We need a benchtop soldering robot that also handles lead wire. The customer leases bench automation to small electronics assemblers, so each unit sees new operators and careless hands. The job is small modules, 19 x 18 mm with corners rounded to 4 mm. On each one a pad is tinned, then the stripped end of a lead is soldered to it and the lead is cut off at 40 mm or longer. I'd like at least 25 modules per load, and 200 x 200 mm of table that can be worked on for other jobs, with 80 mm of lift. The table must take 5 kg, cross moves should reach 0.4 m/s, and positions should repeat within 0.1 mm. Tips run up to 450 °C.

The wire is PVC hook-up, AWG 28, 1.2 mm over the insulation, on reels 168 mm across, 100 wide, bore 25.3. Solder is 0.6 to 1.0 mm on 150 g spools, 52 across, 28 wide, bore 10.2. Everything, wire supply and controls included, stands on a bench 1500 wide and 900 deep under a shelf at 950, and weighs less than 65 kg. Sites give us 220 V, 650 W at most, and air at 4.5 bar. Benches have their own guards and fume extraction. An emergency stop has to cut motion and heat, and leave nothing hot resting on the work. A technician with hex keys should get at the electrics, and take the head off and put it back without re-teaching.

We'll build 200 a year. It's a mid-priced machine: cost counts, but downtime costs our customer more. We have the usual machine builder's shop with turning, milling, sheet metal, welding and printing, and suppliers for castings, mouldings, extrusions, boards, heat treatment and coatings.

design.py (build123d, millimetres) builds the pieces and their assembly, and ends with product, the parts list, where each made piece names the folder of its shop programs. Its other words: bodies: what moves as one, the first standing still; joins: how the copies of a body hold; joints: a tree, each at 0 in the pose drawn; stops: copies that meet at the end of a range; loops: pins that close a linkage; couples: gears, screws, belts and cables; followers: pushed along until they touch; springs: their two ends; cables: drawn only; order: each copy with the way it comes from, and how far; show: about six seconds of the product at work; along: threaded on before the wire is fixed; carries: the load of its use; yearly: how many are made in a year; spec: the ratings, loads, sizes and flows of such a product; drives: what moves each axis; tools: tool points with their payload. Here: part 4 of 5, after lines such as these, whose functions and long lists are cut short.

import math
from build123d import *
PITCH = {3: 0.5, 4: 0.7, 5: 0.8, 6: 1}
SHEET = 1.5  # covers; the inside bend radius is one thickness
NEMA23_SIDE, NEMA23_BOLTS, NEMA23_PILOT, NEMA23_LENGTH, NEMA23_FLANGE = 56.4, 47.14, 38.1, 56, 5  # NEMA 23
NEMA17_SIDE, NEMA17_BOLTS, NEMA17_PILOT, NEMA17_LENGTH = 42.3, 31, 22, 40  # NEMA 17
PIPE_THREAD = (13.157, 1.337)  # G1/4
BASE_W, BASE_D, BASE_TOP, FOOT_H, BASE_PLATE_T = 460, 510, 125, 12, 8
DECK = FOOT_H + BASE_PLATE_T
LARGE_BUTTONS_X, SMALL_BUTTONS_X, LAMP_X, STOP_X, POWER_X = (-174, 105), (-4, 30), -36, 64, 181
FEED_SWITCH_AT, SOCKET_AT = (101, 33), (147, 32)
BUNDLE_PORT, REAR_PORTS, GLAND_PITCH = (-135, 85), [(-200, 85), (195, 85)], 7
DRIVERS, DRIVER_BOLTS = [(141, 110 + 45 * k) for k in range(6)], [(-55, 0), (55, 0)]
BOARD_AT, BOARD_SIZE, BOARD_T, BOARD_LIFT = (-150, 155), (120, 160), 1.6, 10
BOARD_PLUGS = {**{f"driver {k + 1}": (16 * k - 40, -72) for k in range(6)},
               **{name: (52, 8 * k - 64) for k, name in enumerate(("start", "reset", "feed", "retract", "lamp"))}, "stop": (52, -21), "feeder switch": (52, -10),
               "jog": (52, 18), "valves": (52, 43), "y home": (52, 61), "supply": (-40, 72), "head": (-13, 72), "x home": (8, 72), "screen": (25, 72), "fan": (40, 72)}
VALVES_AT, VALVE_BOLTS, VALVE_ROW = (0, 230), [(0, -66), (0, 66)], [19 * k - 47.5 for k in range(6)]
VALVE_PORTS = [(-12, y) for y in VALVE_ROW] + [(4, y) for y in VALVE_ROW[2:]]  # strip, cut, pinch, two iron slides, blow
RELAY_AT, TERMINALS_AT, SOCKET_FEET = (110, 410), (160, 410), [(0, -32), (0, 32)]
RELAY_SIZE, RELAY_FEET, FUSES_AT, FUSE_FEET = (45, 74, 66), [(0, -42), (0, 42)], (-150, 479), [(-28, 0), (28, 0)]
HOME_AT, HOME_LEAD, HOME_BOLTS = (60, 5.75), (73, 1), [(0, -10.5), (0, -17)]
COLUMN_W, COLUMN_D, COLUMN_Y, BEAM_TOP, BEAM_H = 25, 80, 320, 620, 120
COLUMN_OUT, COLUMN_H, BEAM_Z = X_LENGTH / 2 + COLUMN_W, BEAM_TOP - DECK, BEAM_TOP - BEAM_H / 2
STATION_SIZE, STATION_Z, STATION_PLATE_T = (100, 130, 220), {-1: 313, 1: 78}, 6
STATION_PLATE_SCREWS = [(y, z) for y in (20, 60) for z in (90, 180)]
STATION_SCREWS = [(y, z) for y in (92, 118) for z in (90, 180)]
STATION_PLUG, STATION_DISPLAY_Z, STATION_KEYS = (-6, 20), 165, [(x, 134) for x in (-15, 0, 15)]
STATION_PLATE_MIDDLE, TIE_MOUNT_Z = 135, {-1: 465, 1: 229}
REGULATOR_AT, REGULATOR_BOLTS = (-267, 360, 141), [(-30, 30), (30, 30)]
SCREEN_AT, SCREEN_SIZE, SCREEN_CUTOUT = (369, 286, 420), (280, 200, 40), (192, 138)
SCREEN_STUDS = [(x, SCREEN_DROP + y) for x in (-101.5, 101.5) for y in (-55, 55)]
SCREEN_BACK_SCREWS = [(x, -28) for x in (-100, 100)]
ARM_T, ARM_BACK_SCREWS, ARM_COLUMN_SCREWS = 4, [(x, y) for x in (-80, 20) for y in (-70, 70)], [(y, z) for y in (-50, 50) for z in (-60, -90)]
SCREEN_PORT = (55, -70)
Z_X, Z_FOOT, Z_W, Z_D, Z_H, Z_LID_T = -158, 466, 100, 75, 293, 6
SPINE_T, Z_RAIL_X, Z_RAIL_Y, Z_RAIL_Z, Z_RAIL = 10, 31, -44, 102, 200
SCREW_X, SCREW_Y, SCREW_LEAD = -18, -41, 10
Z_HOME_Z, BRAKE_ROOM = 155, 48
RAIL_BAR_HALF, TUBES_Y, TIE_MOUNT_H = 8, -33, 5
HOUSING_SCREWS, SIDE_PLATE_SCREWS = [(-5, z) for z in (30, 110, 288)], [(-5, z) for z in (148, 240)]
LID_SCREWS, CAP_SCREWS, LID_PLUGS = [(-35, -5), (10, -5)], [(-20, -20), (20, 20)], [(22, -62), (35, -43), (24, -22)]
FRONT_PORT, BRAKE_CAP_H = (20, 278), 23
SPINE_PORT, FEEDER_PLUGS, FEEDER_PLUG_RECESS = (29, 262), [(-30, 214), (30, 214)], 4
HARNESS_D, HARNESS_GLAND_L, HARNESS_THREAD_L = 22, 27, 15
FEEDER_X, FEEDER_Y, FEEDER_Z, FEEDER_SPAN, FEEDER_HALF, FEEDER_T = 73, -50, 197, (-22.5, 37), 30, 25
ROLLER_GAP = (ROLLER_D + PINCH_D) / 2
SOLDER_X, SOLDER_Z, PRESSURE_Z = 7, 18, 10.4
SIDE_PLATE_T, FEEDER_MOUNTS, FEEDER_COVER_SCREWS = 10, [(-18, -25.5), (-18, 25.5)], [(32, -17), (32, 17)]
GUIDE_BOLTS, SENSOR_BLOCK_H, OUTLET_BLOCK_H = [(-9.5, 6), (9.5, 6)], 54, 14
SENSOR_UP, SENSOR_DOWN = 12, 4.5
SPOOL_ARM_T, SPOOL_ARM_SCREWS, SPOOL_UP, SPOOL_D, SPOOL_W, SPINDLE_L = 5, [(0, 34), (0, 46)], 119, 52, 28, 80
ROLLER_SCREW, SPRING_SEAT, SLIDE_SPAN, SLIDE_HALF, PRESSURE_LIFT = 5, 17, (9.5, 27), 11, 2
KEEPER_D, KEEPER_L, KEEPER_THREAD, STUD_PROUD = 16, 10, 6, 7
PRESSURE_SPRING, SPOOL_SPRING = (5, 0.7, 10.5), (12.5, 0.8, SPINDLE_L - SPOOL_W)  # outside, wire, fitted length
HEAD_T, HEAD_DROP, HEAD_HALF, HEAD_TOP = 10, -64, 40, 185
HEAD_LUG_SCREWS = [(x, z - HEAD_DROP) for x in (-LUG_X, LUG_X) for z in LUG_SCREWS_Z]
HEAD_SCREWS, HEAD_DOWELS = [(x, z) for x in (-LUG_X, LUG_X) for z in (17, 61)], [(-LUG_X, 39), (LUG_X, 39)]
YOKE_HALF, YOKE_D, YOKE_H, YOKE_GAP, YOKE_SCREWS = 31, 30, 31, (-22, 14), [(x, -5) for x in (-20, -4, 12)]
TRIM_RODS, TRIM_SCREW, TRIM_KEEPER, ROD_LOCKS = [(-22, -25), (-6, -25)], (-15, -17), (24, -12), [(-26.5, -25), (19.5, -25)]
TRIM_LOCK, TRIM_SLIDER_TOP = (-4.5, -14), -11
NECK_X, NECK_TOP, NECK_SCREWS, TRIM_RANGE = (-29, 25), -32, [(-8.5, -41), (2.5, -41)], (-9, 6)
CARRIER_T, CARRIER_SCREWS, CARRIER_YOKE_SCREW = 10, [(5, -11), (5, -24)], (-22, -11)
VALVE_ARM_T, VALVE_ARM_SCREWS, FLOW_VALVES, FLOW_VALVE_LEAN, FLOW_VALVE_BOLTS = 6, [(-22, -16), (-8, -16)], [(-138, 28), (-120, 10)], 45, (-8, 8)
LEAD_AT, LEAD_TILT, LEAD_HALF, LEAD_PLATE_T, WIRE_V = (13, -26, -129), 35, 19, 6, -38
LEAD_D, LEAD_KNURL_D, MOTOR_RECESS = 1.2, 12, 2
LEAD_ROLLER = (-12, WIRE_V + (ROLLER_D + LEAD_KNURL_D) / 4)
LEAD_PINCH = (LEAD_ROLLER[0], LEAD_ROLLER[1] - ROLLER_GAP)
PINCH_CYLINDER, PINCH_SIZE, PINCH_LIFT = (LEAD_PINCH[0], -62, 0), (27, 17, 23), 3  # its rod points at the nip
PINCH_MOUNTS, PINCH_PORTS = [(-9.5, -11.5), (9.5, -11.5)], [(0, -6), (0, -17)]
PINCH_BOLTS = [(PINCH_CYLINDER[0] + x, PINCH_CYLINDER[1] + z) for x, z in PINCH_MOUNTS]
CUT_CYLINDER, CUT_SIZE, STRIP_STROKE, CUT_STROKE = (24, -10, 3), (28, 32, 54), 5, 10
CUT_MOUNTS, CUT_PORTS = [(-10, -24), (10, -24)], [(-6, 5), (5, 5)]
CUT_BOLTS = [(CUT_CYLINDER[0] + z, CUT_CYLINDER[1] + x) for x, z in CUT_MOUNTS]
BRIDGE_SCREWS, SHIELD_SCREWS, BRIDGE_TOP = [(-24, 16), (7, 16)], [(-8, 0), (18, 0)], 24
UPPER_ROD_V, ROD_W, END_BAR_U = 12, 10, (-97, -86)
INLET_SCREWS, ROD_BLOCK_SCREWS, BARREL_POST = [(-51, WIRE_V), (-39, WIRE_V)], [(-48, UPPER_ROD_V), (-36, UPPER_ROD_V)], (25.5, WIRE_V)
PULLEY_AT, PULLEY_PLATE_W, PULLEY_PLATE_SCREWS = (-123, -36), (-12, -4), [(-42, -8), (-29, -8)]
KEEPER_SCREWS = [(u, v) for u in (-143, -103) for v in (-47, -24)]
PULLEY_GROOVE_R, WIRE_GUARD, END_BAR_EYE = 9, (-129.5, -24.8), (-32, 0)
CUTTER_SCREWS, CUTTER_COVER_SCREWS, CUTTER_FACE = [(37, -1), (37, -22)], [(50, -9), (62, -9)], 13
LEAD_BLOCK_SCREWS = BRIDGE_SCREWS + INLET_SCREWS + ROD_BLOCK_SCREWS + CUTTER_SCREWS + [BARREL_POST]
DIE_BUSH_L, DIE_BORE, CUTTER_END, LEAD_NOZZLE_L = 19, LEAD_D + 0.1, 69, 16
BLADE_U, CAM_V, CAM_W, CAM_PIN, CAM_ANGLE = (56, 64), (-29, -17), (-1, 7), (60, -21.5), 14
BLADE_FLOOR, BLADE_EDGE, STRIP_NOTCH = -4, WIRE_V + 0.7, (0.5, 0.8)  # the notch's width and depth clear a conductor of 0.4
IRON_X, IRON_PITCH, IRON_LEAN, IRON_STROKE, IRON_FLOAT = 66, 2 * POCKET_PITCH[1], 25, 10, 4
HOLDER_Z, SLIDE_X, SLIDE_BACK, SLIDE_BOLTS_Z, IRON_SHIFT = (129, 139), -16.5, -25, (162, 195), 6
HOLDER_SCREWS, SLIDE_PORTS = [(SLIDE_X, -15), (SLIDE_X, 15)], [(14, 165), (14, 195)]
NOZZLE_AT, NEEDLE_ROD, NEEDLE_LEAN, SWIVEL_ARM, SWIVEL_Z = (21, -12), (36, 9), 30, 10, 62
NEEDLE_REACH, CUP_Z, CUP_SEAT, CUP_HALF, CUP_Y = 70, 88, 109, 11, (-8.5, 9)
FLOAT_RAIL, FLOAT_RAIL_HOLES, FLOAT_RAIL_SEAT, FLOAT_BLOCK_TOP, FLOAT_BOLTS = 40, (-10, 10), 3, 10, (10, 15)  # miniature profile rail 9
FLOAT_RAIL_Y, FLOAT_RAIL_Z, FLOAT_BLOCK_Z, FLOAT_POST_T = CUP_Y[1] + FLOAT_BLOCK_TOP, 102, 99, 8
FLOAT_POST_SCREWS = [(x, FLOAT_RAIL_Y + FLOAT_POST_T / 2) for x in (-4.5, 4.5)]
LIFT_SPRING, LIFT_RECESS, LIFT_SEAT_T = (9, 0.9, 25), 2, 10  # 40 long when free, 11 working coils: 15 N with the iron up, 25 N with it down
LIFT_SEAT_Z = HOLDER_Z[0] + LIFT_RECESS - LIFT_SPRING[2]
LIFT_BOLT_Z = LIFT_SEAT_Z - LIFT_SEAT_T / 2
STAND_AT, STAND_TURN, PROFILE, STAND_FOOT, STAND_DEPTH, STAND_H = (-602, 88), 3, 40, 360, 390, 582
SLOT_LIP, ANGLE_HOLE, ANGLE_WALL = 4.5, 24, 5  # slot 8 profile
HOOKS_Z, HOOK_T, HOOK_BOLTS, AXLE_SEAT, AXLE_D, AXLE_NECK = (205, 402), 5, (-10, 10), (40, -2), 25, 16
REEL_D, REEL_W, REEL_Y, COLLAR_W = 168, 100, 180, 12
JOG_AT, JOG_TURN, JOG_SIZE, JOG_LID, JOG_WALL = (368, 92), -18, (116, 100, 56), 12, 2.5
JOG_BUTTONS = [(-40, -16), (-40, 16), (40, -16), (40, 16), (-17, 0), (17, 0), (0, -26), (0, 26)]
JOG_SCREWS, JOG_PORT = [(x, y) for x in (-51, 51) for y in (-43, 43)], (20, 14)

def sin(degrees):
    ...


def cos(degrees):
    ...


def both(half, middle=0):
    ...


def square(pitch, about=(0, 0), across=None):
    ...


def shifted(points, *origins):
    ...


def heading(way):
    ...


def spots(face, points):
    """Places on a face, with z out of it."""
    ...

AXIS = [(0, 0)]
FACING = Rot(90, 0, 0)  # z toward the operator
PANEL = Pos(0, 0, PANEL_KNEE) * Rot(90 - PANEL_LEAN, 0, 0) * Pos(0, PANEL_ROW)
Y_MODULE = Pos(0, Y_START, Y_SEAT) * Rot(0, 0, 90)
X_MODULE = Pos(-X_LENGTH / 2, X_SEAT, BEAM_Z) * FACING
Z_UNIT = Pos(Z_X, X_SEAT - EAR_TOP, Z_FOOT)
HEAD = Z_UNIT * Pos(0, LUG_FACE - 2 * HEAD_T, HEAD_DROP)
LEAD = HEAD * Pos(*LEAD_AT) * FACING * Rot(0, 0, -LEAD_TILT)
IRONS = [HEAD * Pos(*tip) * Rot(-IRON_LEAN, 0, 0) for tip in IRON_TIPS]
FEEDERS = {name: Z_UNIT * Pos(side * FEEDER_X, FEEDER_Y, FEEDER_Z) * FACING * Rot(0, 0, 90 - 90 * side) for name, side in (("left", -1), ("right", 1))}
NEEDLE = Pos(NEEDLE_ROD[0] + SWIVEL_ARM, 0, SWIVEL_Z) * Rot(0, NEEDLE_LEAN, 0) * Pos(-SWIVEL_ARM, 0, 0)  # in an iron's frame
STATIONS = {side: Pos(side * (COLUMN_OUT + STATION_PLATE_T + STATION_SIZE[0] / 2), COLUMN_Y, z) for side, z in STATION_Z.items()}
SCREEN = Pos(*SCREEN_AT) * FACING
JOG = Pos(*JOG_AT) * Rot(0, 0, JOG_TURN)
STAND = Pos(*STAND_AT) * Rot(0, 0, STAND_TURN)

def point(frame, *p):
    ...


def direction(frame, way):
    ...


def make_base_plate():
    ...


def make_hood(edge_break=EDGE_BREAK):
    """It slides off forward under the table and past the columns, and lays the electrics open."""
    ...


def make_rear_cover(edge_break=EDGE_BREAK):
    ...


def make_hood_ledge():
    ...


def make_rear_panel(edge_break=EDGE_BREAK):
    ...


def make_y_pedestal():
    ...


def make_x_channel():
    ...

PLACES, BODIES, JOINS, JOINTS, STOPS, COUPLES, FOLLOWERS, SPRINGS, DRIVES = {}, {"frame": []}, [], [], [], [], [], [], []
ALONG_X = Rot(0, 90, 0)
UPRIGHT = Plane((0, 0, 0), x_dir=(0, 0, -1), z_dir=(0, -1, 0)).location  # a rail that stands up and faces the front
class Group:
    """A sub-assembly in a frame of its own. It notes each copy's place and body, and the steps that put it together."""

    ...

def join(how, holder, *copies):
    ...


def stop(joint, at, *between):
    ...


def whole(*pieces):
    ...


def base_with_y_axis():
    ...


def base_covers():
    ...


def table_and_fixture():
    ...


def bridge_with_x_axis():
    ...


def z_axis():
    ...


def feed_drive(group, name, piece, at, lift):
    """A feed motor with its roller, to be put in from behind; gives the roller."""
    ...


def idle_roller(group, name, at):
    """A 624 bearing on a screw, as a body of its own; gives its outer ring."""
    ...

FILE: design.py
def solder_feeder(name, side):
    unit, out = robot.view(Z_UNIT, "x axis"), "+x" if side > 0 else "-x"
    unit.put("Feeder side plate", Pos(side * (Z_W + SIDE_PLATE_T) / 2, 0), out)
    unit.screws("Cap screw M4x20", (out, side * (Z_W / 2 + SIDE_PLATE_T)), SIDE_PLATE_SCREWS)

    feeder, feed, pressure, knob = Group(f"{name} feeder", FEEDERS[name], "x axis"), f"{name} solder feed", f"{name} pressure", f"{name} thumb screw"
    body = feeder.put("Feeder body")
    roller = feed_drive(feeder, feed, "Drive roller", Pos(), SOLDER_Z)
    feeder.screws("Cap screw M3x20", ("+z", FEEDER_T - 8.5), square(NEMA17_BOLTS), 35)
    slide = feeder.aside(f"{name} slide", body=pressure)
    carrier = slide.put("Pressure slide")
    feeder.joint(pressure, "slide", "x axis", (ROLLER_GAP, 0, PRESSURE_Z), "+x", range=(0, PRESSURE_LIFT))
    bearing = idle_roller(slide, f"{name} pressure roller", (ROLLER_GAP, 0, SOLDER_Z))
    spring, tip = slide.put("Pressure spring", Pos(SPRING_SEAT, 0, PRESSURE_Z) * ALONG_X, "+x"), SPRING_SEAT + PRESSURE_SPRING[2]
    feeder.take(slide)
    screw, = feeder.screws("Thumb screw", ("+x", tip + 20), [(0, PRESSURE_Z)], body=knob)
    feeder.joint(knob, "screw", "x axis", (tip, 0, PRESSURE_Z), "+x", pitch=PITCH[5], range=(-450, 900), holds_by=[screw, body])  # 16 to 4 N on the wire; it can also be screwed right out
    feeder.spring(spring, pressure, (SPRING_SEAT, 0, PRESSURE_Z), knob, (tip, 0, PRESSURE_Z))
    stop(pressure, 0, bearing, roller)
    stop(pressure, PRESSURE_LIFT, carrier, body)
    COUPLES.append(dict(follows=f"{name} pressure roller", drive=feed, between=[bearing, roller], friction=True))  # threaded, the wire lifts it 0.2 to 0.9 and turns it

    wire = Z_UNIT * Pos(side * (FEEDER_X + SOLDER_X), FEEDER_Y, FEEDER_Z) * FACING
    outlet = feeder.view(wire * Pos(0, -FEEDER_HALF))
    outlet.put("Outlet block", way="-y")
    outlet.screws("Cap screw M4x20", ("-y", -OUTLET_BLOCK_H), GUIDE_BOLTS)
    outlet.screws("Tube fitting", ("-y", -OUTLET_BLOCK_H), [(0, SOLDER_Z)])
    outlet.screws("Solder sensor", ("-z", 0), [(0, -SENSOR_DOWN)])
    inlet = feeder.view(wire * Pos(0, FEEDER_HALF))
    inlet.put("Sensor block", way="+y")
    inlet.screws("Cap screw M4x30", ("+y", 24), GUIDE_BOLTS, 70)
    inlet.screws("Solder sensor", ("-z", 0), [(0, SENSOR_UP)])
    inlet.put("Spool arm", way="-z")
    inlet.screws("Cap screw M4x12", ("-z", -SPOOL_ARM_T), SPOOL_ARM_SCREWS)
    spindle = inlet.put("Spool spindle", Pos(0, SPOOL_UP))
    inlet.screws("Set screw M5x16", ("+z", SPINDLE_L + STUD_PROUD), [(0, SPOOL_UP)])  # a stud for the keeper
    inlet.screws("Cap screw M5x12", ("-z", -SPOOL_ARM_T), [(0, SPOOL_UP)])
    inlet.put("Solder spool", Pos(0, SPOOL_UP), travel=100, body=f"{name} spool")
    drag = inlet.put("Spool spring", Pos(0, SPOOL_UP, SPOOL_W))
    keeper = inlet.put("Spool keeper", Pos(0, SPOOL_UP, SPINDLE_L), body=f"{name} keeper")
    inlet.joint(f"{name} keeper", "screw", "x axis", (0, SPOOL_UP, SPINDLE_L), pitch=PITCH[5], range=(0, 360 * STUD_PROUD / PITCH[5]), comes_out=True, holds_by=[keeper, spindle])
    stop(f"{name} keeper", 0, keeper, spindle)
    inlet.joint(f"{name} spool", "hinge", "x axis", (0, SPOOL_UP, SPOOL_W / 2))
    inlet.spring(drag, f"{name} spool", (0, SPOOL_UP, SPOOL_W), f"{name} keeper", (0, SPOOL_UP, SPINDLE_L))

    mounted = robot.view(FEEDERS[name], "x axis")
    mounted.take(feeder)
    mounted.screws("Cap screw M3x20", ("+z", FEEDER_T - 11), FEEDER_MOUNTS, 40)
    mounted.put("Feeder cover", Pos(0, 0, FEEDER_T))
    mounted.screws("Button screw M3x8", ("+z", FEEDER_T + 2), FEEDER_COVER_SCREWS)


def lead_unit():
    lead, back = Group("lead unit", LEAD, "lead trim"), ("-z", -LEAD_HALF - LEAD_PLATE_T)
    lead.put("Lead back plate")
    roller = feed_drive(lead, "lead feed", "Lead roller", Pos(*LEAD_ROLLER, back[1] + MOTOR_RECESS), -back[1] - MOTOR_RECESS)
    lead.screws("Countersunk screw M3x8", ("+z", -LEAD_HALF), square(NEMA17_BOLTS, LEAD_ROLLER))

    pinch = lead.aside("pinch")
    lying = Plane(PINCH_CYLINDER, x_dir=(-1, 0, 0), z_dir=(0, 1, 0)).location
    cylinder = pinch.step([pinch.copy("Pinch cylinder", lying), pinch.copy("Pinch cylinder rod", lying * Pos(0, 0, PINCH_LIFT), "pinch")], "+z", 0)
    pinch.view(LEAD * lying).screws("Tube fitting", ("+x", PINCH_SIZE[0] / 2), PINCH_PORTS)
    pinch.put("Pinch carrier", way="+y", body="pinch")
    pinch.joint("pinch", "slide", "lead trim", PINCH_CYLINDER, "+y", range=(-PINCH_LIFT, 0))
    bearing = idle_roller(pinch.view(LEAD, "pinch"), "pinch roller", (*LEAD_PINCH, 0))
    lead.put("Pinch spacer")
    lead.take(pinch)
    lead.screws("Cap screw M4x25", back, PINCH_BOLTS)
    stop("pinch", 0, bearing, roller)
    stop("pinch", -PINCH_LIFT, *cylinder)
    COUPLES.append(dict(follows="pinch roller", drive="lead feed", between=[bearing, roller], friction=True))  # threaded, the wire lies between them
    DRIVES.append(dict(joint="pinch", by=cylinder, rated=20, peak=22, speed=50))

    barrel = lead.aside("guide barrel")
    barrel.put("Barrel post")
    barrel.put("Guide barrel", Pos(BARREL_POST[0] - 4.5, WIRE_V) * ALONG_X, "-x")
    barrel.screws("Set screw M3x4", ("+z", 7.98), [BARREL_POST])
    lead.take(barrel)
    cutter = lead.aside("cutter body")
    join("press", cutter.put("Cutter body"), cutter.put("Die bush", Pos(BLADE_U[0] - DIE_BUSH_L, WIRE_V) * ALONG_X, "-x"), cutter.put("Lead nozzle", Pos(CUTTER_END, WIRE_V) * ALONG_X, "+x"))
    lead.take(cutter)
    blocks = [lead.put(piece) for piece in ("Inlet block", "Rod block", "Lead bridge")]
    lead.screws("Cap screw M4x12", back, LEAD_BLOCK_SCREWS)

    front = lead.aside("cutter drive")
    lying = Plane(CUT_CYLINDER, x_dir=(0, 1, 0), z_dir=(1, 0, 0)).location
    cylinder = front.put_unit({"Lead cylinder": None, "Lead cylinder rod": "cutter"}, lying)
    front.view(LEAD * lying).screws("Tube fitting", ("-z", -CUT_SIZE[2]), CUT_PORTS)
    knife = front.aside("knife", body="blade")  # groove, pin and slideways get lithium grease with MoS2
    knife.put("Cutter cam", body="cutter")
    join("press", knife.put("Blade", way="-y"), knife.put("Hardened dowel 4x16", Pos(*CAM_PIN, BLADE_FLOOR + 0.5)))
    front.take(knife, "+x")
    front.put("Lead front plate")
    front.screws("Cap screw M5x10", ("+z", LEAD_HALF + 3), CUT_BOLTS)
    lead.take(front)
    lead.screws("Cap screw M4x10", ("+z", LEAD_HALF + 3), BRIDGE_SCREWS)
    lead.put("Cutter cover", Pos(0, 0, CUTTER_FACE))
    lead.screws("Cap screw M4x10", ("+z", CUTTER_FACE + 3), CUTTER_COVER_SCREWS)
    lead.put("Heat shield", way="+y")
    lead.screws("Cap screw M4x12", ("+y", BRIDGE_TOP + 5.5), SHIELD_SCREWS)
    lead.joint("cutter", "slide", "lead trim", CUT_CYLINDER, "+x", range=(0, CUT_STROKE))
    lead.joint("blade", "slide", "lead trim", (*CAM_PIN, 0), "-y", range=(0, round(CUT_STROKE * sin(CAM_ANGLE) / cos(CAM_ANGLE), 1)))
    stop("cutter", 0, *cylinder)
    DRIVES.append(dict(joint="cutter", by=cylinder, rated=109, peak=119, speed=50))  # 126 N at 4 bar, less the return spring; 230 N at the greased blade

    for holder, v in zip(blocks, (WIRE_V, UPPER_ROD_V)):
        join("press", holder, lead.put("Dowel 6x60", Pos(END_BAR_U[0], v, ROD_W) * ALONG_X, "-x"))
    entry = lead.aside("wire entry")
    entry.put("End bar")
    join("press", entry.put("Pulley plate", way="-x"), entry.put("Dowel 3x20", Pos(*WIRE_GUARD, PULLEY_PLATE_W[0])))  # the pin keeps a slack wire in the groove
    entry.screws("Cap screw M3x12", ("+x", END_BAR_U[1] - 4.5), PULLEY_PLATE_SCREWS)
    entry.screws("Cap screw M3x8", ("+z", PULLEY_PLATE_W[1]), KEEPER_SCREWS)
    join("glue", idle_roller(entry, "guide pulley", (*PULLEY_AT, 0)), entry.put("Guide pulley", Pos(*PULLEY_AT), body="guide pulley"))
    lead.take(entry, "-x")  # the end bar sets the rods' distance; the rod block's screws are drawn tight after it
    lead.screws("Set screw M3x4", ("+z", ROD_W + 7), [(sum(END_BAR_U) / 2, v) for v in (WIRE_V, UPPER_ROD_V)])
    return lead


def iron_unit(name, frame):
    slide, floating = f"{name} iron slide", f"{name} iron"
    iron = Group(f"{name} iron", frame, slide)
    holder = iron.put("Iron holder")
    guide = iron.aside(f"{name} float")
    guide.put("Float post")
    guide.put("Float rail", Pos(0, FLOAT_RAIL_Y, FLOAT_RAIL_Z) * UPRIGHT, "-y")
    guide.screws("Cap screw M3x10", ("-y", FLOAT_RAIL_Y - FLOAT_RAIL_SEAT), [(0, FLOAT_RAIL_Z + s) for s in FLOAT_RAIL_HOLES])
    guide.put("Float block", Pos(0, FLOAT_RAIL_Y, FLOAT_BLOCK_Z) * UPRIGHT, "-z", body=floating)
    cup = guide.put("Spring cup", way="-y", body=floating)
    guide.screws("Cap screw M3x20", ("-y", CUP_Y[0]), square(FLOAT_BOLTS[1], (0, FLOAT_BLOCK_Z), FLOAT_BOLTS[0]), body=floating)
    spring = guide.put("Iron spring", Pos(0, 0, CUP_SEAT))
    iron.take(guide, "-z")
    iron.screws("Cap screw M3x12", ("+z", HOLDER_Z[1] - 4), FLOAT_POST_SCREWS)
    cylinder = iron.put_unit({"Iron cylinder": "z axis", "Iron cylinder rods": None})
    iron.screws("Cap screw M4x16", ("-z", HOLDER_Z[0]), HOLDER_SCREWS)
    iron.screws("Tube fitting", ("+x", -8), SLIDE_PORTS, body="z axis")
    heater = iron.put("Iron", travel=200, body=floating)
    iron.screws("Set screw M3x4", ("+x", 8.99), [(0, FLOAT_BLOCK_Z)], body=floating)
    iron.put("Iron tip", way="-z", body=floating)
    iron.put("Tip sleeve", way="-z", travel=70, body=floating)

    iron.put("Dowel 5x90", Pos(*NEEDLE_ROD, HOLDER_Z[1] - 90), "-z")
    iron.screws("Set screw M3x4", ("+x", NEEDLE_ROD[0] + 6.5), [(NEEDLE_ROD[1], sum(HOLDER_Z) / 2)])
    swivel = iron.aside(f"{name} needle", Pos(*NEEDLE_ROD, SWIVEL_Z))  # aimed once and clamped, like the nozzle and the carrier's slots, so none is a joint
    swivel.put("Swivel clamp")
    needle = swivel.view(frame * NEEDLE)
    needle.put("Swivel clamp", way="-y")
    needle.put("Solder needle", Pos(0, 0, -NEEDLE_REACH), travel=100)
    needle.screws("Set screw M3x4", ("-x", -6.48), AXIS)
    swivel.screws("Cap screw M4x25", ("+y", NEEDLE_ROD[1] / 2), [(SWIVEL_ARM, 0)])
    swivel.screws("Nut M4", ("-y", -1.5 * NEEDLE_ROD[1]), [(SWIVEL_ARM, 0)])
    iron.take(swivel, "-z", 30)
    iron.view(swivel.frame).screws("Set screw M3x4", ("-x", -6.5), AXIS, 6)
    iron.put_unit(whole("Nozzle base", "Nozzle hose", "Nozzle tip"), Pos(*NOZZLE_AT, HOLDER_Z[0]), "-z", 160)
    iron.put("Nozzle adaptor", Pos(*NOZZLE_AT, HOLDER_Z[1]), travel=90)
    iron.screws("Tube fitting", ("+z", HOLDER_Z[1] + 20), [NOZZLE_AT])

    iron.joint(slide, "slide", "z axis", (SLIDE_X, 0, HOLDER_Z[1]), "-z", range=(0, IRON_STROKE))
    iron.joint(floating, "slide", slide, (0, CUP_Y[1], FLOAT_BLOCK_Z), range=(0, IRON_FLOAT))
    iron.spring(spring, floating, (0, 0, CUP_SEAT), slide, (0, 0, HOLDER_Z[0]))
    stop(slide, 0, *cylinder)
    stop(floating, 0, heater, holder)
    stop(floating, IRON_FLOAT, cup, holder)
    DRIVES.append(dict(joint=slide, by=cylinder, rated=35, peak=57, speed=100))
    return iron


def soldering_head():
    head = Group("head", HEAD, "z axis")
    yoke, slider = head.put("Trim yoke"), head.put("Trim slider", way="-z", body="lead trim")
    _, rear_rod = head.put_all("Dowel 5x60", [Pos(-30, *p) * ALONG_X for p in TRIM_RODS], "-x", 70)
    join("press", yoke, rear_rod)
    head.screws("Set screw M3x4", ("-y", TRIM_RODS[0][0] - 6.5), ROD_LOCKS)
    screw = head.put("Trim screw", Pos(-YOKE_HALF, *TRIM_SCREW) * ALONG_X, "-x", 70, "trim knob")
    join("press", yoke, head.put("Dowel 3x20", Pos(*TRIM_KEEPER, -21)))
    lock = head.put("Trim lock screw", Pos(*TRIM_LOCK, TRIM_SLIDER_TOP + 12), body="trim lock")  # presses the slider onto both rods and takes out its play
    head.joint("trim lock", "screw", "z axis", (*TRIM_LOCK, 0), pitch=PITCH[4], range=(0, 360), holds_by=[lock, yoke])
    stop("trim lock", 0, lock, slider)
    head.joint("trim knob", "hinge", "z axis", (-YOKE_HALF, *TRIM_SCREW), "+x", range=sorted(-360 * x / PITCH[6] for x in TRIM_RANGE), after={"trim lock": 180})
    head.joint("lead trim", "slide", "z axis", (0, *TRIM_SCREW), "+x", range=TRIM_RANGE, after={"trim lock": 180}, holds_by=[lock, slider])
    stop("lead trim", TRIM_RANGE[0], slider, yoke)
    stop("lead trim", TRIM_RANGE[1], "Lead back plate-1", "Iron carrier-1")
    COUPLES.append(dict(follows="lead trim", drive="trim knob", ratio=-PITCH[6] / 360, between=[slider, screw]))
    head.put("Head plate", way="+y")
    head.screws("Cap screw M4x12", ("+y", HEAD_T - 4.5), YOKE_SCREWS)
    join("press", head.put("Z plate", way="+y"), *head.put_all("Dowel 4x16", spots(("+y", 3), HEAD_DOWELS), "+y"))
    head.screws("Cap screw M5x12", ("-y", 5.5), HEAD_SCREWS)

    head.take(lead_unit(), "-z")
    head.screws("Cap screw M4x12", ("+y", LEAD_AT[1] + LEAD_HALF + LEAD_PLATE_T), NECK_SCREWS, body="lead trim")
    arm = head.aside("valve arm")
    arm.put("Valve arm")
    for x, z in FLOW_VALVES:
        valve = arm.view(HEAD * Pos(x, HEAD_T, z) * FACING * Rot(0, 0, FLOW_VALVE_LEAN))
        valve.put("Flow valve")
        valve.screws("Cap screw M3x12", ("-z", -VALVE_ARM_T), [(k, 0) for k in FLOW_VALVE_BOLTS])
    head.take(arm, "-x")
    head.screws("Cap screw M3x12", ("+y", HEAD_T + VALVE_ARM_T), VALVE_ARM_SCREWS)

    irons = head.aside("irons")
    irons.put("Iron carrier")
    for name, frame in zip(("front", "rear"), IRONS):
        irons.take(iron_unit(name, frame), "+x")
        mount = irons.view(frame)
        mount.screws("Cap screw M4x16", ("-x", SLIDE_BACK - CARRIER_T), [(0, z) for z in SLIDE_BOLTS_Z])
        lift = mount.put("Lift spring", Pos(SLIDE_X, 0, LIFT_SEAT_Z), "-z")
        mount.put("Lift seat", way="-z")
        mount.screws("Cap screw M4x16", ("-x", SLIDE_BACK - CARRIER_T), [(0, LIFT_BOLT_Z)])
        mount.spring(lift, "z axis", (SLIDE_X, 0, LIFT_SEAT_Z), f"{name} iron slide", (SLIDE_X, 0, HOLDER_Z[0] + LIFT_RECESS))
    head.take(irons, "+x")
    head.screws("Cap screw M5x12", ("+x", YOKE_HALF + CARRIER_T - 5.5), CARRIER_SCREWS + [CARRIER_YOKE_SCREW])
    robot.take(head, "-y", 200)
    robot.view(HEAD, "z axis").screws("Cap screw M5x25", ("-y", 5.5), HEAD_LUG_SCREWS)


def controllers_and_screen():
    for side, out, inward in ((-1, "-x", "+x"), (1, "+x", "-x")):
        station = robot.view(Pos(side * COLUMN_OUT, COLUMN_Y, STATION_Z[side]))
        station.put("Controller bracket", Pos() if side > 0 else Pos(0, 0, 2 * STATION_PLATE_MIDDLE) * Rot(0, 180, 0), out)
        station.screws("Cap screw M4x10", (out, side * (STATION_PLATE_T - 4.2)), STATION_PLATE_SCREWS)
        case = robot.view(STATIONS[side])
        keys = [case.copy("Controller key", at) for at in spots(("-y", 0), STATION_KEYS)]
        case.step([case.copy("Temperature controller"), case.copy("Controller display"), *keys], out, 60)
        station.screws("Cap screw M4x12", (inward, 0), STATION_SCREWS)
        case.screws("Round plug 5 poles", ("+z", STATION_SIZE[2] + 5), [STATION_PLUG])

    air = robot.view(Pos(*REGULATOR_AT))
    parts = [air.copy(piece) for piece in ("Regulator", "Regulator ring", "Regulator bowl", "Regulator drain", "Regulator elbow")]
    air.step(parts + [air.copy("Regulator inlet", spots(("-y", -20), [(0, -6)])[0])], "-x", 60)
    air.screws("Cap screw M4x10", ("-x", -COLUMN_OUT - REGULATOR_AT[0] - 2), REGULATOR_BOLTS)

    half, depth = SCREEN_SIZE[1] / 2, SCREEN_SIZE[2]
    screen, back = Group("screen", SCREEN), Group("screen back", SCREEN)
    screen.put("Screen housing")
    join("glue", *screen.put_unit(whole("Touchscreen", "Touchscreen glass")))  # comes bonded from its maker
    screen.screws("Button screw M3x6", ("-z", -SHEET), SCREEN_STUDS)
    sheet = back.put("Screen back")
    for face, holes in ((("+y", 2 * SHEET - half), SCREEN_BACK_SCREWS), (("-y", half - 2 * SHEET), SCREEN_BACK_SCREWS), (("+z", SHEET - depth), ARM_BACK_SCREWS)):
        back.clinch(sheet, face, holes)
    back.screws("Small grommet", ("-z", -depth), [SCREEN_PORT])
    back.put("Screen arm", way="-z")
    back.screws("Button screw M3x8", ("-z", -depth - ARM_T), ARM_BACK_SCREWS)
    screen.take(back, "-z")
    for face in (("-y", -half), ("+y", half)):
        screen.screws("Button screw M3x6", face, SCREEN_BACK_SCREWS)
    robot.take(screen, "+x")
    robot.view(SCREEN).screws("Cap screw M5x12", ("+x", COLUMN_OUT - SCREEN_AT[0] + ARM_T), ARM_COLUMN_SCREWS)


def jog_box():
    box, top = Group("jog box", JOG), JOG_SIZE[2]
    box.put("Jog box")
    box.screws("Jog gland", ("-x", -JOG_SIZE[0] / 2), [JOG_PORT])
    box.screws("Gland nut", ("+x", JOG_WALL - JOG_SIZE[0] / 2), [JOG_PORT])
    lid = box.aside("jog lid")
    lid.put("Jog lid", Pos(0, 0, top - JOG_LID))
    for p in JOG_BUTTONS:
        lid.put_unit(whole("Jog button", "Jog button cap"), Pos(*p, top))
    lid.screws("Panel nut M16", ("-z", top - JOG_WALL), JOG_BUTTONS, 30)
    box.take(lid)
    box.screws("Lid screw", ("+z", top - JOG_LID + JOG_WALL), JOG_SCREWS, 25)
    robot.take(box, "+x")


def reel_stand():
    stand, half = Group("reel stand", STAND), PROFILE / 2
    ends = (("front", half, "+y", "-y"), ("rear", STAND_DEPTH - half, "-y", "+y"))
    bars, angles, hooks = {"tie": ("Stand tie", (0, PROFILE, half), "+y")}, [], []
    for end, y, inward, out in ends:
        bars[f"{end} foot"] = ("Stand foot", (-STAND_FOOT / 2, y, half), "+x")
        bars[f"{end} upright"] = ("Stand upright", (0, y, PROFILE), "+z")
        inner = y + half * heading(inward).Y
        angles += [((half * heading(way).X, y, PROFILE), way, f"{end} foot", "+z", f"{end} upright") for way in ("-x", "+x")]
        angles += [((0, inner, STAND_H - PROFILE), inward, "top bar", "-z", f"{end} upright"), ((half, inner, half), "+x", f"{end} foot", inward, "tie")]
        hooks += [(f"{end} upright", out, 2 * y - inner, z) for z in HOOKS_Z]
    bars["top bar"] = ("Stand top bar", (0, 0, STAND_H - half), "+y")
    bolts = [(bar, Vector(corner) + heading(along) * ANGLE_HOLE, way) for corner, a, first, b, second in angles for bar, along, way in ((first, a, b), (second, b, a))]
    nuts = bolts + [(bar, Vector(0, y, z + k), out) for bar, out, y, z in hooks for k in HOOK_BOLTS]

    for name, (piece, start, along) in bars.items():
        bar = stand.aside(f"stand {name}")
        bar.put(piece, Pos(*start) * spots((along, 0), AXIS)[0])
        bar.put_all("Slot nut", [Plane(p, heading(along), heading(way)).offset(-SLOT_LIP).location for owner, p, way in nuts if owner == name], along, STAND_H)
        stand.take(bar)
    stand.steps[1] = {"put": stand.steps[1]["put"]}
    for corner, a, _, b, _ in angles:
        stand.put("Corner bracket", Plane(corner, heading(a), heading(b)).location, tuple((heading(a) + heading(b)).normalized()))
    for _, p, way in bolts:
        stand.put("Cap screw M6x16", Plane(p, z_dir=heading(way)).offset(ANGLE_WALL).location, way, 25)
        if p.Z > STAND_H / 2:
            stand.detour(heading(way) * 35, (80, 0, 0))
    for _, out, y, z in hooks:
        sign, holes = heading(out).Y, [(0, z + k) for k in HOOK_BOLTS]
        stand.put("Reel hook", Pos(0, y + HOOK_T * (sign > 0), z), out)
        stand.screws("Washer M6", (out, y + sign * HOOK_T), holes)
        stand.screws("Cap screw M6x16", (out, y + sign * (HOOK_T + 1.6)), holes)
    for k, z in enumerate(HOOKS_Z):
        loaded = stand.aside(f"reel axle {k + 1}", Pos(AXLE_SEAT[0], STAND_DEPTH / 2, z + AXLE_SEAT[1]) * FACING)
        axle = loaded.put("Reel axle")
        JOINS.extend([axle, f"Reel hook-{n}", "rests"] for n in (k + 1, k + 3))
        if z == HOOKS_Z[-1]:
            middle = (0, 0, STAND_DEPTH / 2 - REEL_Y - REEL_W / 2)
            loaded.put("Lead reel", Pos(*middle), travel=300, body="reel")
            for side, way in ((-1, "-z"), (1, "+z")):
                z = middle[2] + side * (REEL_W / 2 + 0.2 + COLLAR_W / 2)
                loaded.put("Reel collar", Pos(0, 0, z), way, 300)
                loaded.screws("Set screw M6x6", ("-x", -AXLE_D / 2 - 6), [(0, z)])
            loaded.joint("reel", "hinge", "frame", middle)
        stand.take(loaded)
        stand.detour((28, 0, 5.5), (0, 0, 40), (150, 0, 0))
    robot.take(stand, "-x")


robot = Group("robot")
base_with_y_axis()
table_and_fixture()
bridge_with_x_axis()
z_axis()
solder_feeder("left", -1)
solder_feeder("right", 1)
soldering_head()
controllers_and_screen()
base_covers()
jog_box()
reel_stand()


# ---------------------------------------------------------------- cables, tubes and wires

CABLES = []
BLACK, GREY, RED, EARTH = "black plastic", "grey plastic", "#b02020 plastic", "#8cb41e plastic"
AIR, SOLDER_TUBE, SPIRAL_WRAP, LEAD_WIRE = "#e0e2e0 plastic", "#9db8dc plastic", "#a4b0c2 plastic", "#5a6c90 plastic"


def on(body, *points, frame=Pos()):
    return [(body, Vector(*point(frame, *p))) for p in points]


def cable(d, finish, through):
    CABLES.append(dict(d=d, finish=finish, through=[[body, [round(v, 2) for v in p], [round(v, 3) for v in way.normalized()]] for body, p, way in through]))


def hanging(d, finish, start, route, end):
    """A cable that hangs through its points; start and end are the ways that it runs at its two ends."""
    legs = [(b - a).normalized() for (_, a), (_, b) in zip(route, route[1:])]
    first, last = (Vector(*direction(Pos(), way)) for way in (start, end))
    cable(d, finish, [(body, p, way) for (body, p), way in zip(route, [first, *(a + b for a, b in zip(legs, legs[1:])), last])])


def laid(d, finish, *corners, body="frame", frame=Pos()):
    """A cable that is tied down in straight runs, with bends of up to five diameters."""
    p = [p for _, p in on(body, *corners, frame=frame)]
    legs = [b - a for a, b in zip(p, p[1:])]
    room = [leg.length / (1 if k in (0, len(legs) - 1) else 2) for k, leg in enumerate(legs)]
    through = [(body, p[0], legs[0])]
    for k, (a, b) in enumerate(zip(legs, legs[1:])):
        reach = min(5 * d * math.tan(math.radians(a.get_angle(b)) / 2), *room[k:k + 2])
        through += [(body, p[k + 1] - a.normalized() * reach, a), (body, p[k + 1] + b.normalized() * reach, b)]
    through.append((body, p[-1], legs[-1]))
    cable(d, finish, [a for a, b in zip(through, through[1:]) if (a[1] - b[1]).length > 1] + through[-1:])


def from_board(plug, height):
    x, y = shifted([BOARD_PLUGS[plug]], BOARD_AT)[0]
    return (x, y, DECK + BOARD_LIFT + BOARD_T), (x, y, height)

def from_driver(k, x, height=114):
    return (DRIVERS[k][0] + x, DRIVERS[k][1], DECK + 78), (DRIVERS[k][0] + x, DRIVERS[k][1], height)


def from_home(module, behind):
    return [point(module, s, HOME_LEAD[1], h) for s, h in ((HOME_AT[0] + 3, -10), (HOME_LEAD[0], -10), (HOME_LEAD[0], behind))]


def in_harness(port, k):
    """One of the harness's 17 leads and tubes where it leaves the wrap, as (x, z)."""
    radius, angle = (8.5, 360 * k / 11) if k < 11 else (4, 60 * k)
    return port[0] + radius * cos(angle), port[1] + radius * sin(angle)


def to_harness(k, y):
    x, z = in_harness(BUNDLE_PORT, k)
    return (x, y, z), (x, BASE_D - HARNESS_THREAD_L, z)


def from_relay(x, side, height):
    """A terminal on the stop relay's front (-1) or rear (1) shoulder."""
    x, y = RELAY_AT[0] + x, RELAY_AT[1] + side * (RELAY_SIZE[1] / 2 - 7)
    return (x, y, DECK + RELAY_SIZE[2] - 20), (x, y, height)


def from_fuse(x, side, height):
    x, y = FUSES_AT[0] + x, FUSES_AT[1] + side * 10
    return (x, y, DECK + 16), (x, y, height)


def into_base(side, hole, inside, outside=565):
    """Through one of the four holes of a rear gland."""
    x, z = square(GLAND_PITCH, REAR_PORTS[side > 0])[hole]
    return (x, outside, z), (x, inside, z)


def base_wiring():
    # Leads to the hood and the rear panel have service loops for drawing them off; they are drawn taut
    # Mains: inlet and fuse, power switch, terminal strip, then the supply and, by way of the stop relay, the two temperature controllers
    laid(6, BLACK, (136, 474, 76), (136, 452, 76), (197, 420, 114), (197, 90, 114), (186, 52, 66), point(PANEL, POWER_X + 5, 2, -18))
    laid(6, BLACK, (165, 387, 38), (165, 387, 70), (197, 360, 105), (197, 95, 105), (176, 56, 62), point(PANEL, POWER_X - 5, -1, -18))
    laid(6, BLACK, (155, 387, 38), (155, 387, 62), (150, 362, 62), (-70, 362, 62), (-104, 410, 62), (-104, 452, 62), (-104, 452, 37))
    laid(6, BLACK, (284, 450, 150), (284, 565, 150), *into_base(1, 2, 450), (165, 423, 75), (165, 423, 38))
    laid(6, BLACK, (-284, 450, 340), (-284, 475, 340), (-244, 475, 230), (-241, 475, 100), (-245, 565, 55), *into_base(-1, 0, 470), (-185, 354, 58), (60, 354, 58), (90, 358, 72), (142, 366, 72), (146, 405, 72), (155, 405, 38))
    laid(5, BLACK, (155, 414, 38), (155, 414, 92), *reversed(from_relay(17, 1, 92)))
    laid(3, EARTH, (124, 474, 62), (124, 458, 62), (145, 462, 45), (158, 482, 40), (158, 482, DECK + 1))
    laid(3, EARTH, (165, 432, 38), (165, 432, 52), (162, 479, 52), (162, 479, DECK + 1))
    for x, tag, way in zip((160, 157, 154), PLACES["Earth tag"][1:], ([(196, 415, 60), (196, 130, 45)], [], [])):
        laid(3, EARTH, (x, 432, 38), (x, 432, 60), *way, point(tag, 0, 10, 20), point(tag, 0, 10, 1))

    # 24 V: to the board, and through fuses and stop relay to the three axis drivers and the three feed drivers
    laid(4, RED, *from_board("supply", 66), (-180, 452, 66), (-180, 452, 37))
    laid(5, RED, (-170.5, 452, 37), (-170.5, 452, 56), *reversed(from_fuse(14, -1, 56)))
    for k, (d, x) in enumerate(((5, -14), (5, 0), (3, 14))):
        laid(d, RED, *from_fuse(x, 1, 62 - 6 * k), (-100, 478, 62 - 6 * k), (92 + 7 * k, 478, 62 - 6 * k), (92 + 7 * k, 466, 88), *reversed(from_relay(7 * k - 18, 1, 88)))
    laid(5, RED, *from_driver(5, 14, 116), *reversed(from_relay(17, -1, 116)))
    laid(5, RED, *from_driver(2, 14, 116), (128, 222, 120), (122, 350, 120), *reversed(from_relay(9, -1, 116)))
    for k in (0, 1, 3, 4):
        laid(5, RED, *from_driver(k + 1, 8, 116), *reversed(from_driver(k, 14, 116)))

    # The stop button's two channels, the reset button's second contact, and the board's rail for valves and brake
    for k, (x, back) in enumerate(((STOP_X - 4, 25), (STOP_X + 4, 25), (LARGE_BUTTONS_X[1] + 4, 24))):
        laid(3, GREY, point(PANEL, x, 0, -back), point(PANEL, x, 0, -50), (60 + 3.2 * k, 95, 40), (60 + 3.2 * k, 330, 40), (66 + 4 * k, 372, 88 + 4 * k), *reversed(from_relay(5 * k - 18, -1, 88 + 4 * k)))
    laid(4, GREY, *from_board("stop", 100), (-64, 150, 88), (-62, 350, 88), (60, 364, 88), (80, 366, 102), *reversed(from_relay(0, -1, 102)))

    # Step and direction, the panel, the valves, the fan and the home switches
    for k, (x, y) in enumerate(DRIVERS):
        lane, floor = 77 - 3.3 * (k % 3), 30 - 3.3 * (k // 3)
        laid(3, GREY, *from_board(f"driver {k + 1}", 62 - 3.3 * k), (lane, 80, 62 - 3.3 * k), *[(lane, 118, floor)] * (k > 0), (lane, y, floor if k else 62), (lane, y, 112), *reversed(from_driver(k, -30, 112)))
    panel = dict(zip(("start", "reset", "feed", "retract", "lamp"), zip((*LARGE_BUTTONS_X, *SMALL_BUTTONS_X, LAMP_X), (24, 24, 24, 24, 22))))
    for k, (plug, (x, back)) in enumerate(panel.items()):
        laid(3, GREY, *from_board(plug, 68 + 3 * k), (-92, 66, 68 + 3 * k), point(PANEL, x, 0, -50 - k), point(PANEL, x, 0, -back))
    for k, x in zip((-1, 1), both(5, FEED_SWITCH_AT[0])):  # a wire to each of the rocker's tabs
        pin = [(a, b + k, c) for a, b, c in from_board("feeder switch", 52 + k)]
        laid(1.6, GREY, *pin, (k - 86, 120, 52), (k - 86, 50 + k, 33), (x, 50 + k, 33), (x, 18, FEED_SWITCH_AT[1]))
    laid(4, GREY, *from_board("jog", 62), (-68, 160, 62), (-68, 110, 28), (-68, 60, 28), (SOCKET_AT[0], 60, 32), (SOCKET_AT[0], 11, 32))
    laid(4, GREY, *from_board("valves", 84), (30, VALVES_AT[1] + VALVE_ROW[0], 84), (30, VALVES_AT[1] + VALVE_ROW[0], DECK + 44))
    laid(3, BLACK, *from_board("fan", 60), (-68, 240, 60), (-68, 270, 30), (-68, 440, 30), (-75, 475, 29), (-75, 493.5, 29))
    laid(3, GREY, *from_home(Y_MODULE, -42), (-60, 118, 76), (-60, 160, 76), *reversed(from_board("y home", 76)))
    laid(3, GREY, *from_home(X_MODULE, -38), (-170, 394, 559), (-212, 408, 520), (-212, 408, 170), (-205, 565, 140), *into_base(-1, 3, 465), (-160, 300, 72), *reversed(from_board("x home", 72)))

    # Motors, and what goes up the harness
    laid(5, BLACK, *from_driver(0, 32, 118), (150, 132, 118), (84, 132, 118), (84, 160, 70), (84, 400, 84), (60, 444, 44), (NEMA23_SIDE / 2, 444, 44))
    for k in range(2, 6):
        y = DRIVERS[k][1] - 22
        laid(4, BLACK, *from_driver(k, 32), (145, y, 114), (80, y, 114), (72, y + 10, 58 + 4 * k), (50, 300 + 8 * k, 58 + 4 * k), *to_harness(k + 5, 300 + 8 * k))
    laid(4, GREY, *from_board("head", 85), *to_harness(5, 300))
    laid(6, AIR, (-267, 394, 138), (-267, 440, 138), (-255, 575, 80), *into_base(-1, 2, 470, 575), (-190, 296, 62), (-40, 325, 62), (0, 330, 33), (0, 290, 33))
    for pin, (x, y) in zip((*range(11, 17), 1, 2, 3, 6), shifted(VALVE_PORTS, VALVES_AT)):
        height = 86 if x < 0 else 90.5
        laid(4, AIR, (x, y, DECK + 52), (x, y, height), (-80, y + 10, height), *to_harness(pin, 400))


def bridge_wiring():
    # X motor, touchscreen, and the two irons' leads from their controllers
    laid(6, BLACK, (138.8, 430, 560), (115, 430, 560), (115, 445, 606), (215, 445, 612), (245, 445, 650), (288, 445, 632), (297, 445, 570), (270, 460, 480), (240, 470, 280), (205, 470, 215), (210, 565, 150),
         *into_base(1, 3, 450), (190, 410, 119), (190, 190, 119), *reversed(from_driver(1, 32, 119)))
    laid(5, BLACK, point(SCREEN, *SCREEN_PORT, -26), point(SCREEN, *SCREEN_PORT, -70), (392, 375, 308), (345, 375, 302), (300, 420, 320), (250, 470, 320), (235, 573, 150),
         *into_base(1, 1, 470, 573), (140, 412, 96), (84, 406, 96), (60, 404, 82), (-60, 404, 82), *reversed(from_board("screen", 70)))
    left, right = (point(STATIONS[side], *STATION_PLUG, STATION_SIZE[2] + 35) for side in (-1, 1))
    laid(5, BLACK, left, (*left[:2], 592), (-256, 362, 592), (-240, 440, 545), (-250, 480, 530), (-262, 484, 280), (-248, 484, 190), (-236, 582, 130), *into_base(-1, 1, 440, 582), *to_harness(4, 440))
    laid(5, BLACK, right, (*right[:2], 360), (270, 400, 360), (250, 490, 340), (222, 582, 140), *into_base(1, 0, 460, 582), (140, 404, 104), (82, 398, 100), (60, 396, 74), (-60, 396, 74), *to_harness(0, 430))

    # The harness hangs behind the beam: seven leads and ten air tubes in spiral wrap, drawn as one from gland to gland
    top = [(SPINE_PORT[0], y, SPINE_PORT[1]) for y in (-HARNESS_THREAD_L, HARNESS_GLAND_L, HARNESS_GLAND_L + 25)]
    foot = [(BUNDLE_PORT[0], BASE_D + y, BUNDLE_PORT[1]) for y in (HARNESS_GLAND_L + 25, HARNESS_GLAND_L, -HARNESS_THREAD_L)]
    hanging(HARNESS_D, SPIRAL_WRAP, "+y", on("x axis", *top, frame=Z_UNIT) + on("x axis", (-40, 470, 652)) + on("frame", (72, 560, 400), (14, 640, 222), (-76, 660, 110), *foot), "-y")


def z_unit_wiring():
    def from_harness(k, y):
        x, z = in_harness(SPINE_PORT, k)
        return (x, -HARNESS_THREAD_L, z), (x, y, z)

    # Every lead that goes on out of the housing ends at a socket: on the lid for the irons and the lead motor, on the spine for each feeder with its two sensors
    unit, inside = dict(body="x axis", frame=Z_UNIT), -10 - FEEDER_PLUG_RECESS
    laid(5, BLACK, *from_harness(6, -41), (SCREW_X + NEMA23_SIDE / 2, -41, SPINE_PORT[1] - 2.4), **unit)  # motor and brake
    laid(3, GREY, *from_harness(7, -27), (15, -22, 238), (14.5, -16, 195), (13, -14, Z_HOME_Z), (SCREW_X + 6.5, -14, Z_HOME_Z), **unit)
    for k, (x, y) in zip((4, 0, 3), LID_PLUGS):
        laid(4, BLACK, *from_harness(k, y - 2), (x, y, Z_H - 4), **unit)
    for side, k, (x, z) in zip((-1, 1), (8, 9), FEEDER_PLUGS):
        across = [(24, -28, 228), (12, -26, z + 2)] * (side < 0)
        laid(4, BLACK, *from_harness(k, -30), *across, (x, -28, z), (x, inside, z), **unit)
        laid(2, GREY, *from_harness(7, -22), (20, -20, z + 4), (x, -20, z + 4), (x, inside, z + 4), **unit)
        plug, wire = 37 - FEEDER_PLUG_RECESS, side * (FEEDER_X + SOLDER_X)
        laid(5, BLACK, (x, plug, z), (x, plug + 20, z), (side * FEEDER_X, plug + 20, FEEDER_Z), (side * FEEDER_X, FEEDER_Y + NEMA17_LENGTH, FEEDER_Z), **unit)
        for rise, level in ((3.5, FEEDER_Z + FEEDER_HALF + SENSOR_UP), (-3.5, FEEDER_Z - FEEDER_HALF - SENSOR_DOWN)):
            laid(2, GREY, (x, plug, z + rise), (x, plug + 12, z + rise), (wire, plug + 12, level), (wire, FEEDER_Y + 8, level), **unit)

    # The irons' cables and the lead motor's two pairs hang from their plugs in front of the housing
    def from_plug(k, side, dy=0):
        return point(Z_UNIT, LID_PLUGS[k][0] + 7.5 * side, LID_PLUGS[k][1] + dy, Z_H + Z_LID_T + 34)

    down = direction(IRONS[0], "-z")
    hanging(5, BLACK, "-x", on("x axis", from_plug(0, -1), (-152, 240, 798), (-150, 226, 772), (-160, 216, 754), (-180, 212, 730), (-189, 210, 698), (-238, 200, 574))
            + on("z axis", (-171, 200, 474), (-126, 200, 432), (-102, 222, 426), (-92, 290, 428), point(IRONS[0], 0, 0, 218)), down)
    hanging(5, BLACK, "+x", on("x axis", from_plug(1, 1), (-99, 265, 782), (-102, 235, 725), (-107, 208, 674))
            + on("z axis", (-166, 205, 515), (-170, 206, 452), (-131, 207, 422), (-104, 226, 436), (-98, 280, 428), (-91, 328, 416), point(IRONS[1], 0, 0, 218)), down)
    hank = [(-143, 218, 730), (-160, 212, 704), (-182, 208, 704), (-176, 205, 738), (-154, 202, 757), (-146, 199, 736), (-166, 197, 698), (-156, 195, 642)]
    for k in (0, 1):
        hanging(3, BLACK, "-x", on("x axis", from_plug(2, -1, 1.5 - 3 * k), (-154 + 3 * k, 276, 800), (-152 + 3 * k, 250, 792), (-145 + 3 * k, 226, 768), *((x + 3 * k, y, z - 3 * k) for x, y, z in hank))
                + on("z axis", (-211 + 12 * k, 190, 523 - 16 * k), (-247 + 2 * k, 190, 462 - 3 * k), (-290 + 12 * k, 195, 415), (-304 - 5 * k, 215, 358), (-280, 240, 332 - 5 * k),
                     point(LEAD, LEAD_ROLLER[0] - NEMA17_SIDE / 2, LEAD_ROLLER[1] + 4 - 8 * k, -58)), direction(LEAD, "+x"))

    def mouth(number):
        return point(PLACES["Tube fitting"][number - 1], 0, 0, 14)

    # The lead unit's four tubes come down the front in a bundle: two by the flow valves to the pinch, two to the cutter
    def front(k):
        a, b = square(4.1)[k]
        port = [(FRONT_PORT[0] + a, y, FRONT_PORT[1] + b) for y in (-58, -68, -78, -84)]
        return on("x axis", from_harness((5, 14, 1, 2)[k], 0)[0], *port, frame=Z_UNIT) + on("x axis", (-146 + a, 207 - b, 716), (-151 + a, 204 - b, 640)) + on("z axis", (-168 + a, 196 - b, 566), (-205 + a, 198 - b, 515 - a))

    for k, (x, z) in enumerate(FLOW_VALVES):
        valve = HEAD * Pos(x, HEAD_T, z) * FACING * Rot(0, 0, FLOW_VALVE_LEAN)
        hanging(4, AIR, "-y", front(k) + on("z axis", (-244, 208 - 4 * k, 472 - 10 * k), point(valve, 21, 0, 6)), direction(valve, "-x"))
        hanging(4, AIR, direction(valve, "-x"), on("z axis", point(valve, -21, 0, 6), (-316 + 20 * k, 228, 385 - 13 * k), (-286 + 5 * k, 226, 290 + 8 * k), (-252 + 4 * k, 202, 250 + 12 * k), mouth(4 - k)), direction(LEAD, "+x"))
        hanging(4, AIR, "-y", front(2 + k) + on("z axis", (-236 + 4 * k, 200 - 4 * k, 462), (-250 + 6 * k, 190, 400), (-246 + 6 * k, 166, 348), (-224 + 4 * k, 163, 310 + 10 * k), mouth(5 + k)), direction(LEAD, "+x"))

    # The irons' air runs down inside the housing, tied to the rail bar, and out of its open foot
    def shaft(k):
        x, y = Z_RAIL_X - RAIL_BAR_HALF - TIE_MOUNT_H - (6.1, 2)[k % 2], TUBES_Y + 4.1 * (k // 2 - 1)
        return on("x axis", from_harness((10, 11, 12, 13, 15, 16)[k], 0)[0], (x + 6, y - 12, 232), (x, y, 190), (x, y, 100), (x, y, 10), (x, y, -6), frame=Z_UNIT)

    def round_carrier(k):  # a loop behind the head takes up the Z travel
        return (-152 + 2 * k, 320, 345 + 4 * k), (-140, 358 + k, 344 + 4 * k), (-108, 372 + k, 356 + 4 * k)

    for k, number in enumerate((7, 8, 10, 11)):
        x, y, z = mouth(number)
        ahead = [(-64, 322, 378 + 12 * k), (-64, y + 18, z + 12)] if k < 2 else [(-65, y + 16, z + 3)]
        hanging(4, AIR, "-y", shaft(k) + on("z axis", *round_carrier(k), (-76, 364 + k, 366 + 4 * k), *ahead, (x, y, z)), "-x")
    for k, number in enumerate((9, 12)):
        hanging(4, SOLDER_TUBE, "-y", shaft(4 + k) + on("z axis", *round_carrier(4 + k), (-98, 345 + 22 * k, 420), (-73, 284 + 48 * k, 410), mouth(number)), down)

    # Solder from each spool to its feeder, and through a tube to its needle
    for side in (-1, 1):
        x, y, z = side * (FEEDER_X + SOLDER_X), FEEDER_Y - SOLDER_Z, FEEDER_Z + FEEDER_HALF
        hanging(1, "tin", "-z", on("x axis", (x + SPOOL_D / 2 - 3.5, y, z + SPOOL_UP), (x, y, z + SENSOR_BLOCK_H), (x, y, z + 20), (x, y, FEEDER_Z - FEEDER_HALF - OUTLET_BLOCK_H - 14), frame=Z_UNIT), "-z")
    needles = [iron * NEEDLE * Pos(0, 0, 88 - NEEDLE_REACH) for iron in IRONS]
    hanging(4, SOLDER_TUBE, "-z", on("x axis", mouth(2)) + on("z axis", (-110, 195, 474), (-77, 160, 433), (-34, 160, 388)) + on("front iron slide", (-24, 218, 326), point(needles[0], 0, 0, 0)), direction(needles[0], "-z"))
    hanging(4, SOLDER_TUBE, "-z", on("x axis", mouth(1), (-232, 262, 520)) + on("z axis", (-192, 316, 364), (-110, 386, 356), (-68, 345, 336), (-56, 290, 350), (-25, 250, 358))
            + on("rear iron slide", (16, 243, 346), (-8, 256, 312), point(needles[1], 0, 0, 0)), direction(needles[1], "-z"))


def loose_wires():
    # The jog box's cable lies in a loop before the box
    loop = on("frame", (170, -68, 14), (222, -58, 3.2), (282, -9, 9.5), (343, 16, 3.2), (391, 2, 3.2), (374, -34, 3.2), (324, -34, 3.2), (283, 0, 3.2), (252, 60, 3.2), (268, 128, 9))
    hanging(6, BLACK, "-y", on("frame", (SOCKET_AT[0], -38, SOCKET_AT[1])) + loop + on("frame", (-JOG_SIZE[0] / 2 - 8, *JOG_PORT), (-40, *JOG_PORT), (0, 26, 34), frame=JOG), "+z")
    for a, b in zip((7, 1, 0, 6, 2, 3, 5), (1, 0, 6, 2, 3, 5, 4)):  # from button to button
        laid(2, GREY, (*JOG_BUTTONS[a], 34), (*JOG_BUTTONS[a], 24), (*JOG_BUTTONS[b], 24), (*JOG_BUTTONS[b], 34), frame=JOG)

    # The lead wire, from the reel over the bench, over the top of the guide pulley and through the inlet block to the rollers
    wrap = shifted([((PULLEY_GROOVE_R + LEAD_D / 2) * cos(a), (PULLEY_GROOVE_R + LEAD_D / 2) * sin(a)) for a in (150, 127, 104, 81)], PULLEY_AT)
    hanging(1.2, LEAD_WIRE, (0.4, 0, -1), on("frame", (-502, 300, 430), (-459, 300, 347), (-447, 300, 289), (-467, 300, 223), (-515, 290, 192), (-568, 250, 159), (-578, 190, 80), (-535, 160, 36), (-427, 150, 29),
                                          (-374, 170, 16), (-289, 230, 16), (-256, 290, 50), (-238, 275, 36), (-252, 250, 18), (-288, 235, 35), (-324, 215, 127))
            + on("lead trim", (-340, 198, 240), (-330, 192, 288), *(point(LEAD, u, v, 0) for u, v in ((-143, -51), *wrap, (-91.5, END_BAR_EYE[0]), (-60, WIRE_V), (-55, WIRE_V), (-18, WIRE_V)))), direction(LEAD, "+x"))


base_wiring()
bridge_wiring()
z_unit_wiring()
loose_wires()


# ---------------------------------------------------------------- materials and bought units

def thread(male, d, pitch, start, end):
    return {"male": male, "d": d, "pitch": pitch, "from": start, "to": end}


def taps(face, points, size, depth):
    return [thread(False, size, PITCH[size], point(at, 0, 0, 0), point(at, 0, 0, -depth)) for at in spots(face, points)]


def pipe(male, start, end):
    return thread(male, *PIPE_THREAD, start, end)


def panel_thread(size):
    return thread(True, size, 1, (0, 0, 0), (0, 0, -16))


def unit(name, material, finish, grams, *threads):
    return dict(bought=name, material=material, finish=finish, grams=grams, **({"threads": threads} if threads else {}))


def standoff_m4(length, grams):
    return unit(f"hexagon standoff M4 x {length}, male and female", "steel", "zinc steel", grams, thread(True, 4, PITCH[4], (0, 0, length), (0, 0, length + 4.5)), *taps(("-z", 0), AXIS, 4, 8))


def socket_gx16(poles):
    return unit(f"circular panel socket GX16, {poles} poles", "zinc", "nickel", 10, thread(True, 16, 1, (0, 0, 0), (0, 0, -10)), thread(True, 16, 1, (0, 0, 2), (0, 0, 7)))


def plug_gx16(poles):
    return unit(f"circular plug GX16, keyed, {poles} poles", "zinc", "chrome", 18, thread(False, 16, 1, (0, 0, -4), (0, 0, 0)))


ALUMINIUM = dict(material="aluminium 6061-T6", finish="aluminium")
WHITE_ALUMINIUM = dict(material="aluminium 6061-T6", finish="#dcdcda paint")
EXTRUSION = dict(material="aluminium 6063-T6", finish="aluminium")
WHITE_STEEL = dict(material="steel DC01", finish="#dcdcde paint")
ZINC_STEEL = dict(material="mild steel S235", finish="zinc steel")
STAINLESS_SHEET = dict(material="stainless steel 304", finish="stainless steel")
BRUSHED_SHEET = dict(material="steel DC01", finish="nickel")
PLATED_STEEL = dict(material="mild steel S235", finish="nickel")
BRASS = dict(material="brass C360", finish="brass")
SPRING = dict(material="stainless steel 304", finish="stainless steel")
GREY_PRINT = dict(material="PA12", finish="#a09c98 plastic")

AXIS_MOTOR = "NEMA stepper motor 23, 56 x 56, D shaft 8 x 30, 1.2 N m, 2.8 A"
Z_MOTOR = "NEMA stepper motor 23, 56 x 56, D shaft 8, 1.2 N m, 2.8 A, with power-off brake 1 N m 24 V"
FEED_MOTOR = "NEMA stepper motor 17, 42 x 40, D shaft 5, 0.42 N m, 1.5 A"
IDLER = "toothed idler HTD 3M, 20 teeth, on two ball bearings, bore 5"
BALL_SCREW = "ball screw and nut 12 x 10, thread 154 long, 6.4 kN"
THRUST_BEARING = "angular contact ball bearing 7000, 10 x 26 x 8"
STOP_BUTTON = "emergency stop button 22, twist release, two NC contacts"
POWER_SWITCH = "lit rocker switch 32 x 26, two poles, 250 V 16 A"
FEEDER_SWITCH = "lit rocker switch 32 x 15, 24 V 10 A"
JOG_BUTTON = "push button 16, momentary, green, 24 V"
STATION = "soldering temperature controller 220 V 150 W, 180 to 450 C, with fuse and over-temperature cut-out"
TOUCHSCREEN = "7 inch touch panel, 24 V 6 W, RS-232"
REGULATOR = "air filter regulator G1/4 with gauge, bracket and fittings, set to 4 bar"
LEAD_CYLINDER = "two-stage free-mount air cylinder, bore 20, strokes 5 and 10, spring return, two rear ports"
PINCH_ACTUATOR = "miniature free-mount air cylinder, bore 12, stroke 5, double acting"
IRON_CYLINDER = "twin-rod guided air cylinder, two bores 10, stroke 10"
NOZZLE = "jointed air nozzle 1/4 inch, 110 long, M10 x 1"
PLUNGER = "ball plunger M6 x 15, socket, steel, 7 to 14 N"
JOG_PLUG = "D-sub 9 plug with hood and two thumb screws 4-40"


def copies(piece, shape):
    return [place * shape for place in PLACES[piece]]


if __name__ == "__main__":
    assembly = Compound(children=[
        *copies("Base plate", make_base_plate()),  # Base plate
        *copies("Hood", make_hood()),  # Hood
        *copies("Rear cover", make_rear_cover()),  # Rear cover
        *copies("Hood ledge", make_hood_ledge()),  # Hood ledge
        *copies("Rear panel", make_rear_panel()),  # Rear panel
        *copies("Y pedestal", make_y_pedestal()),  # Y pedestal
        *copies("X channel", make_x_channel()),  # X channel
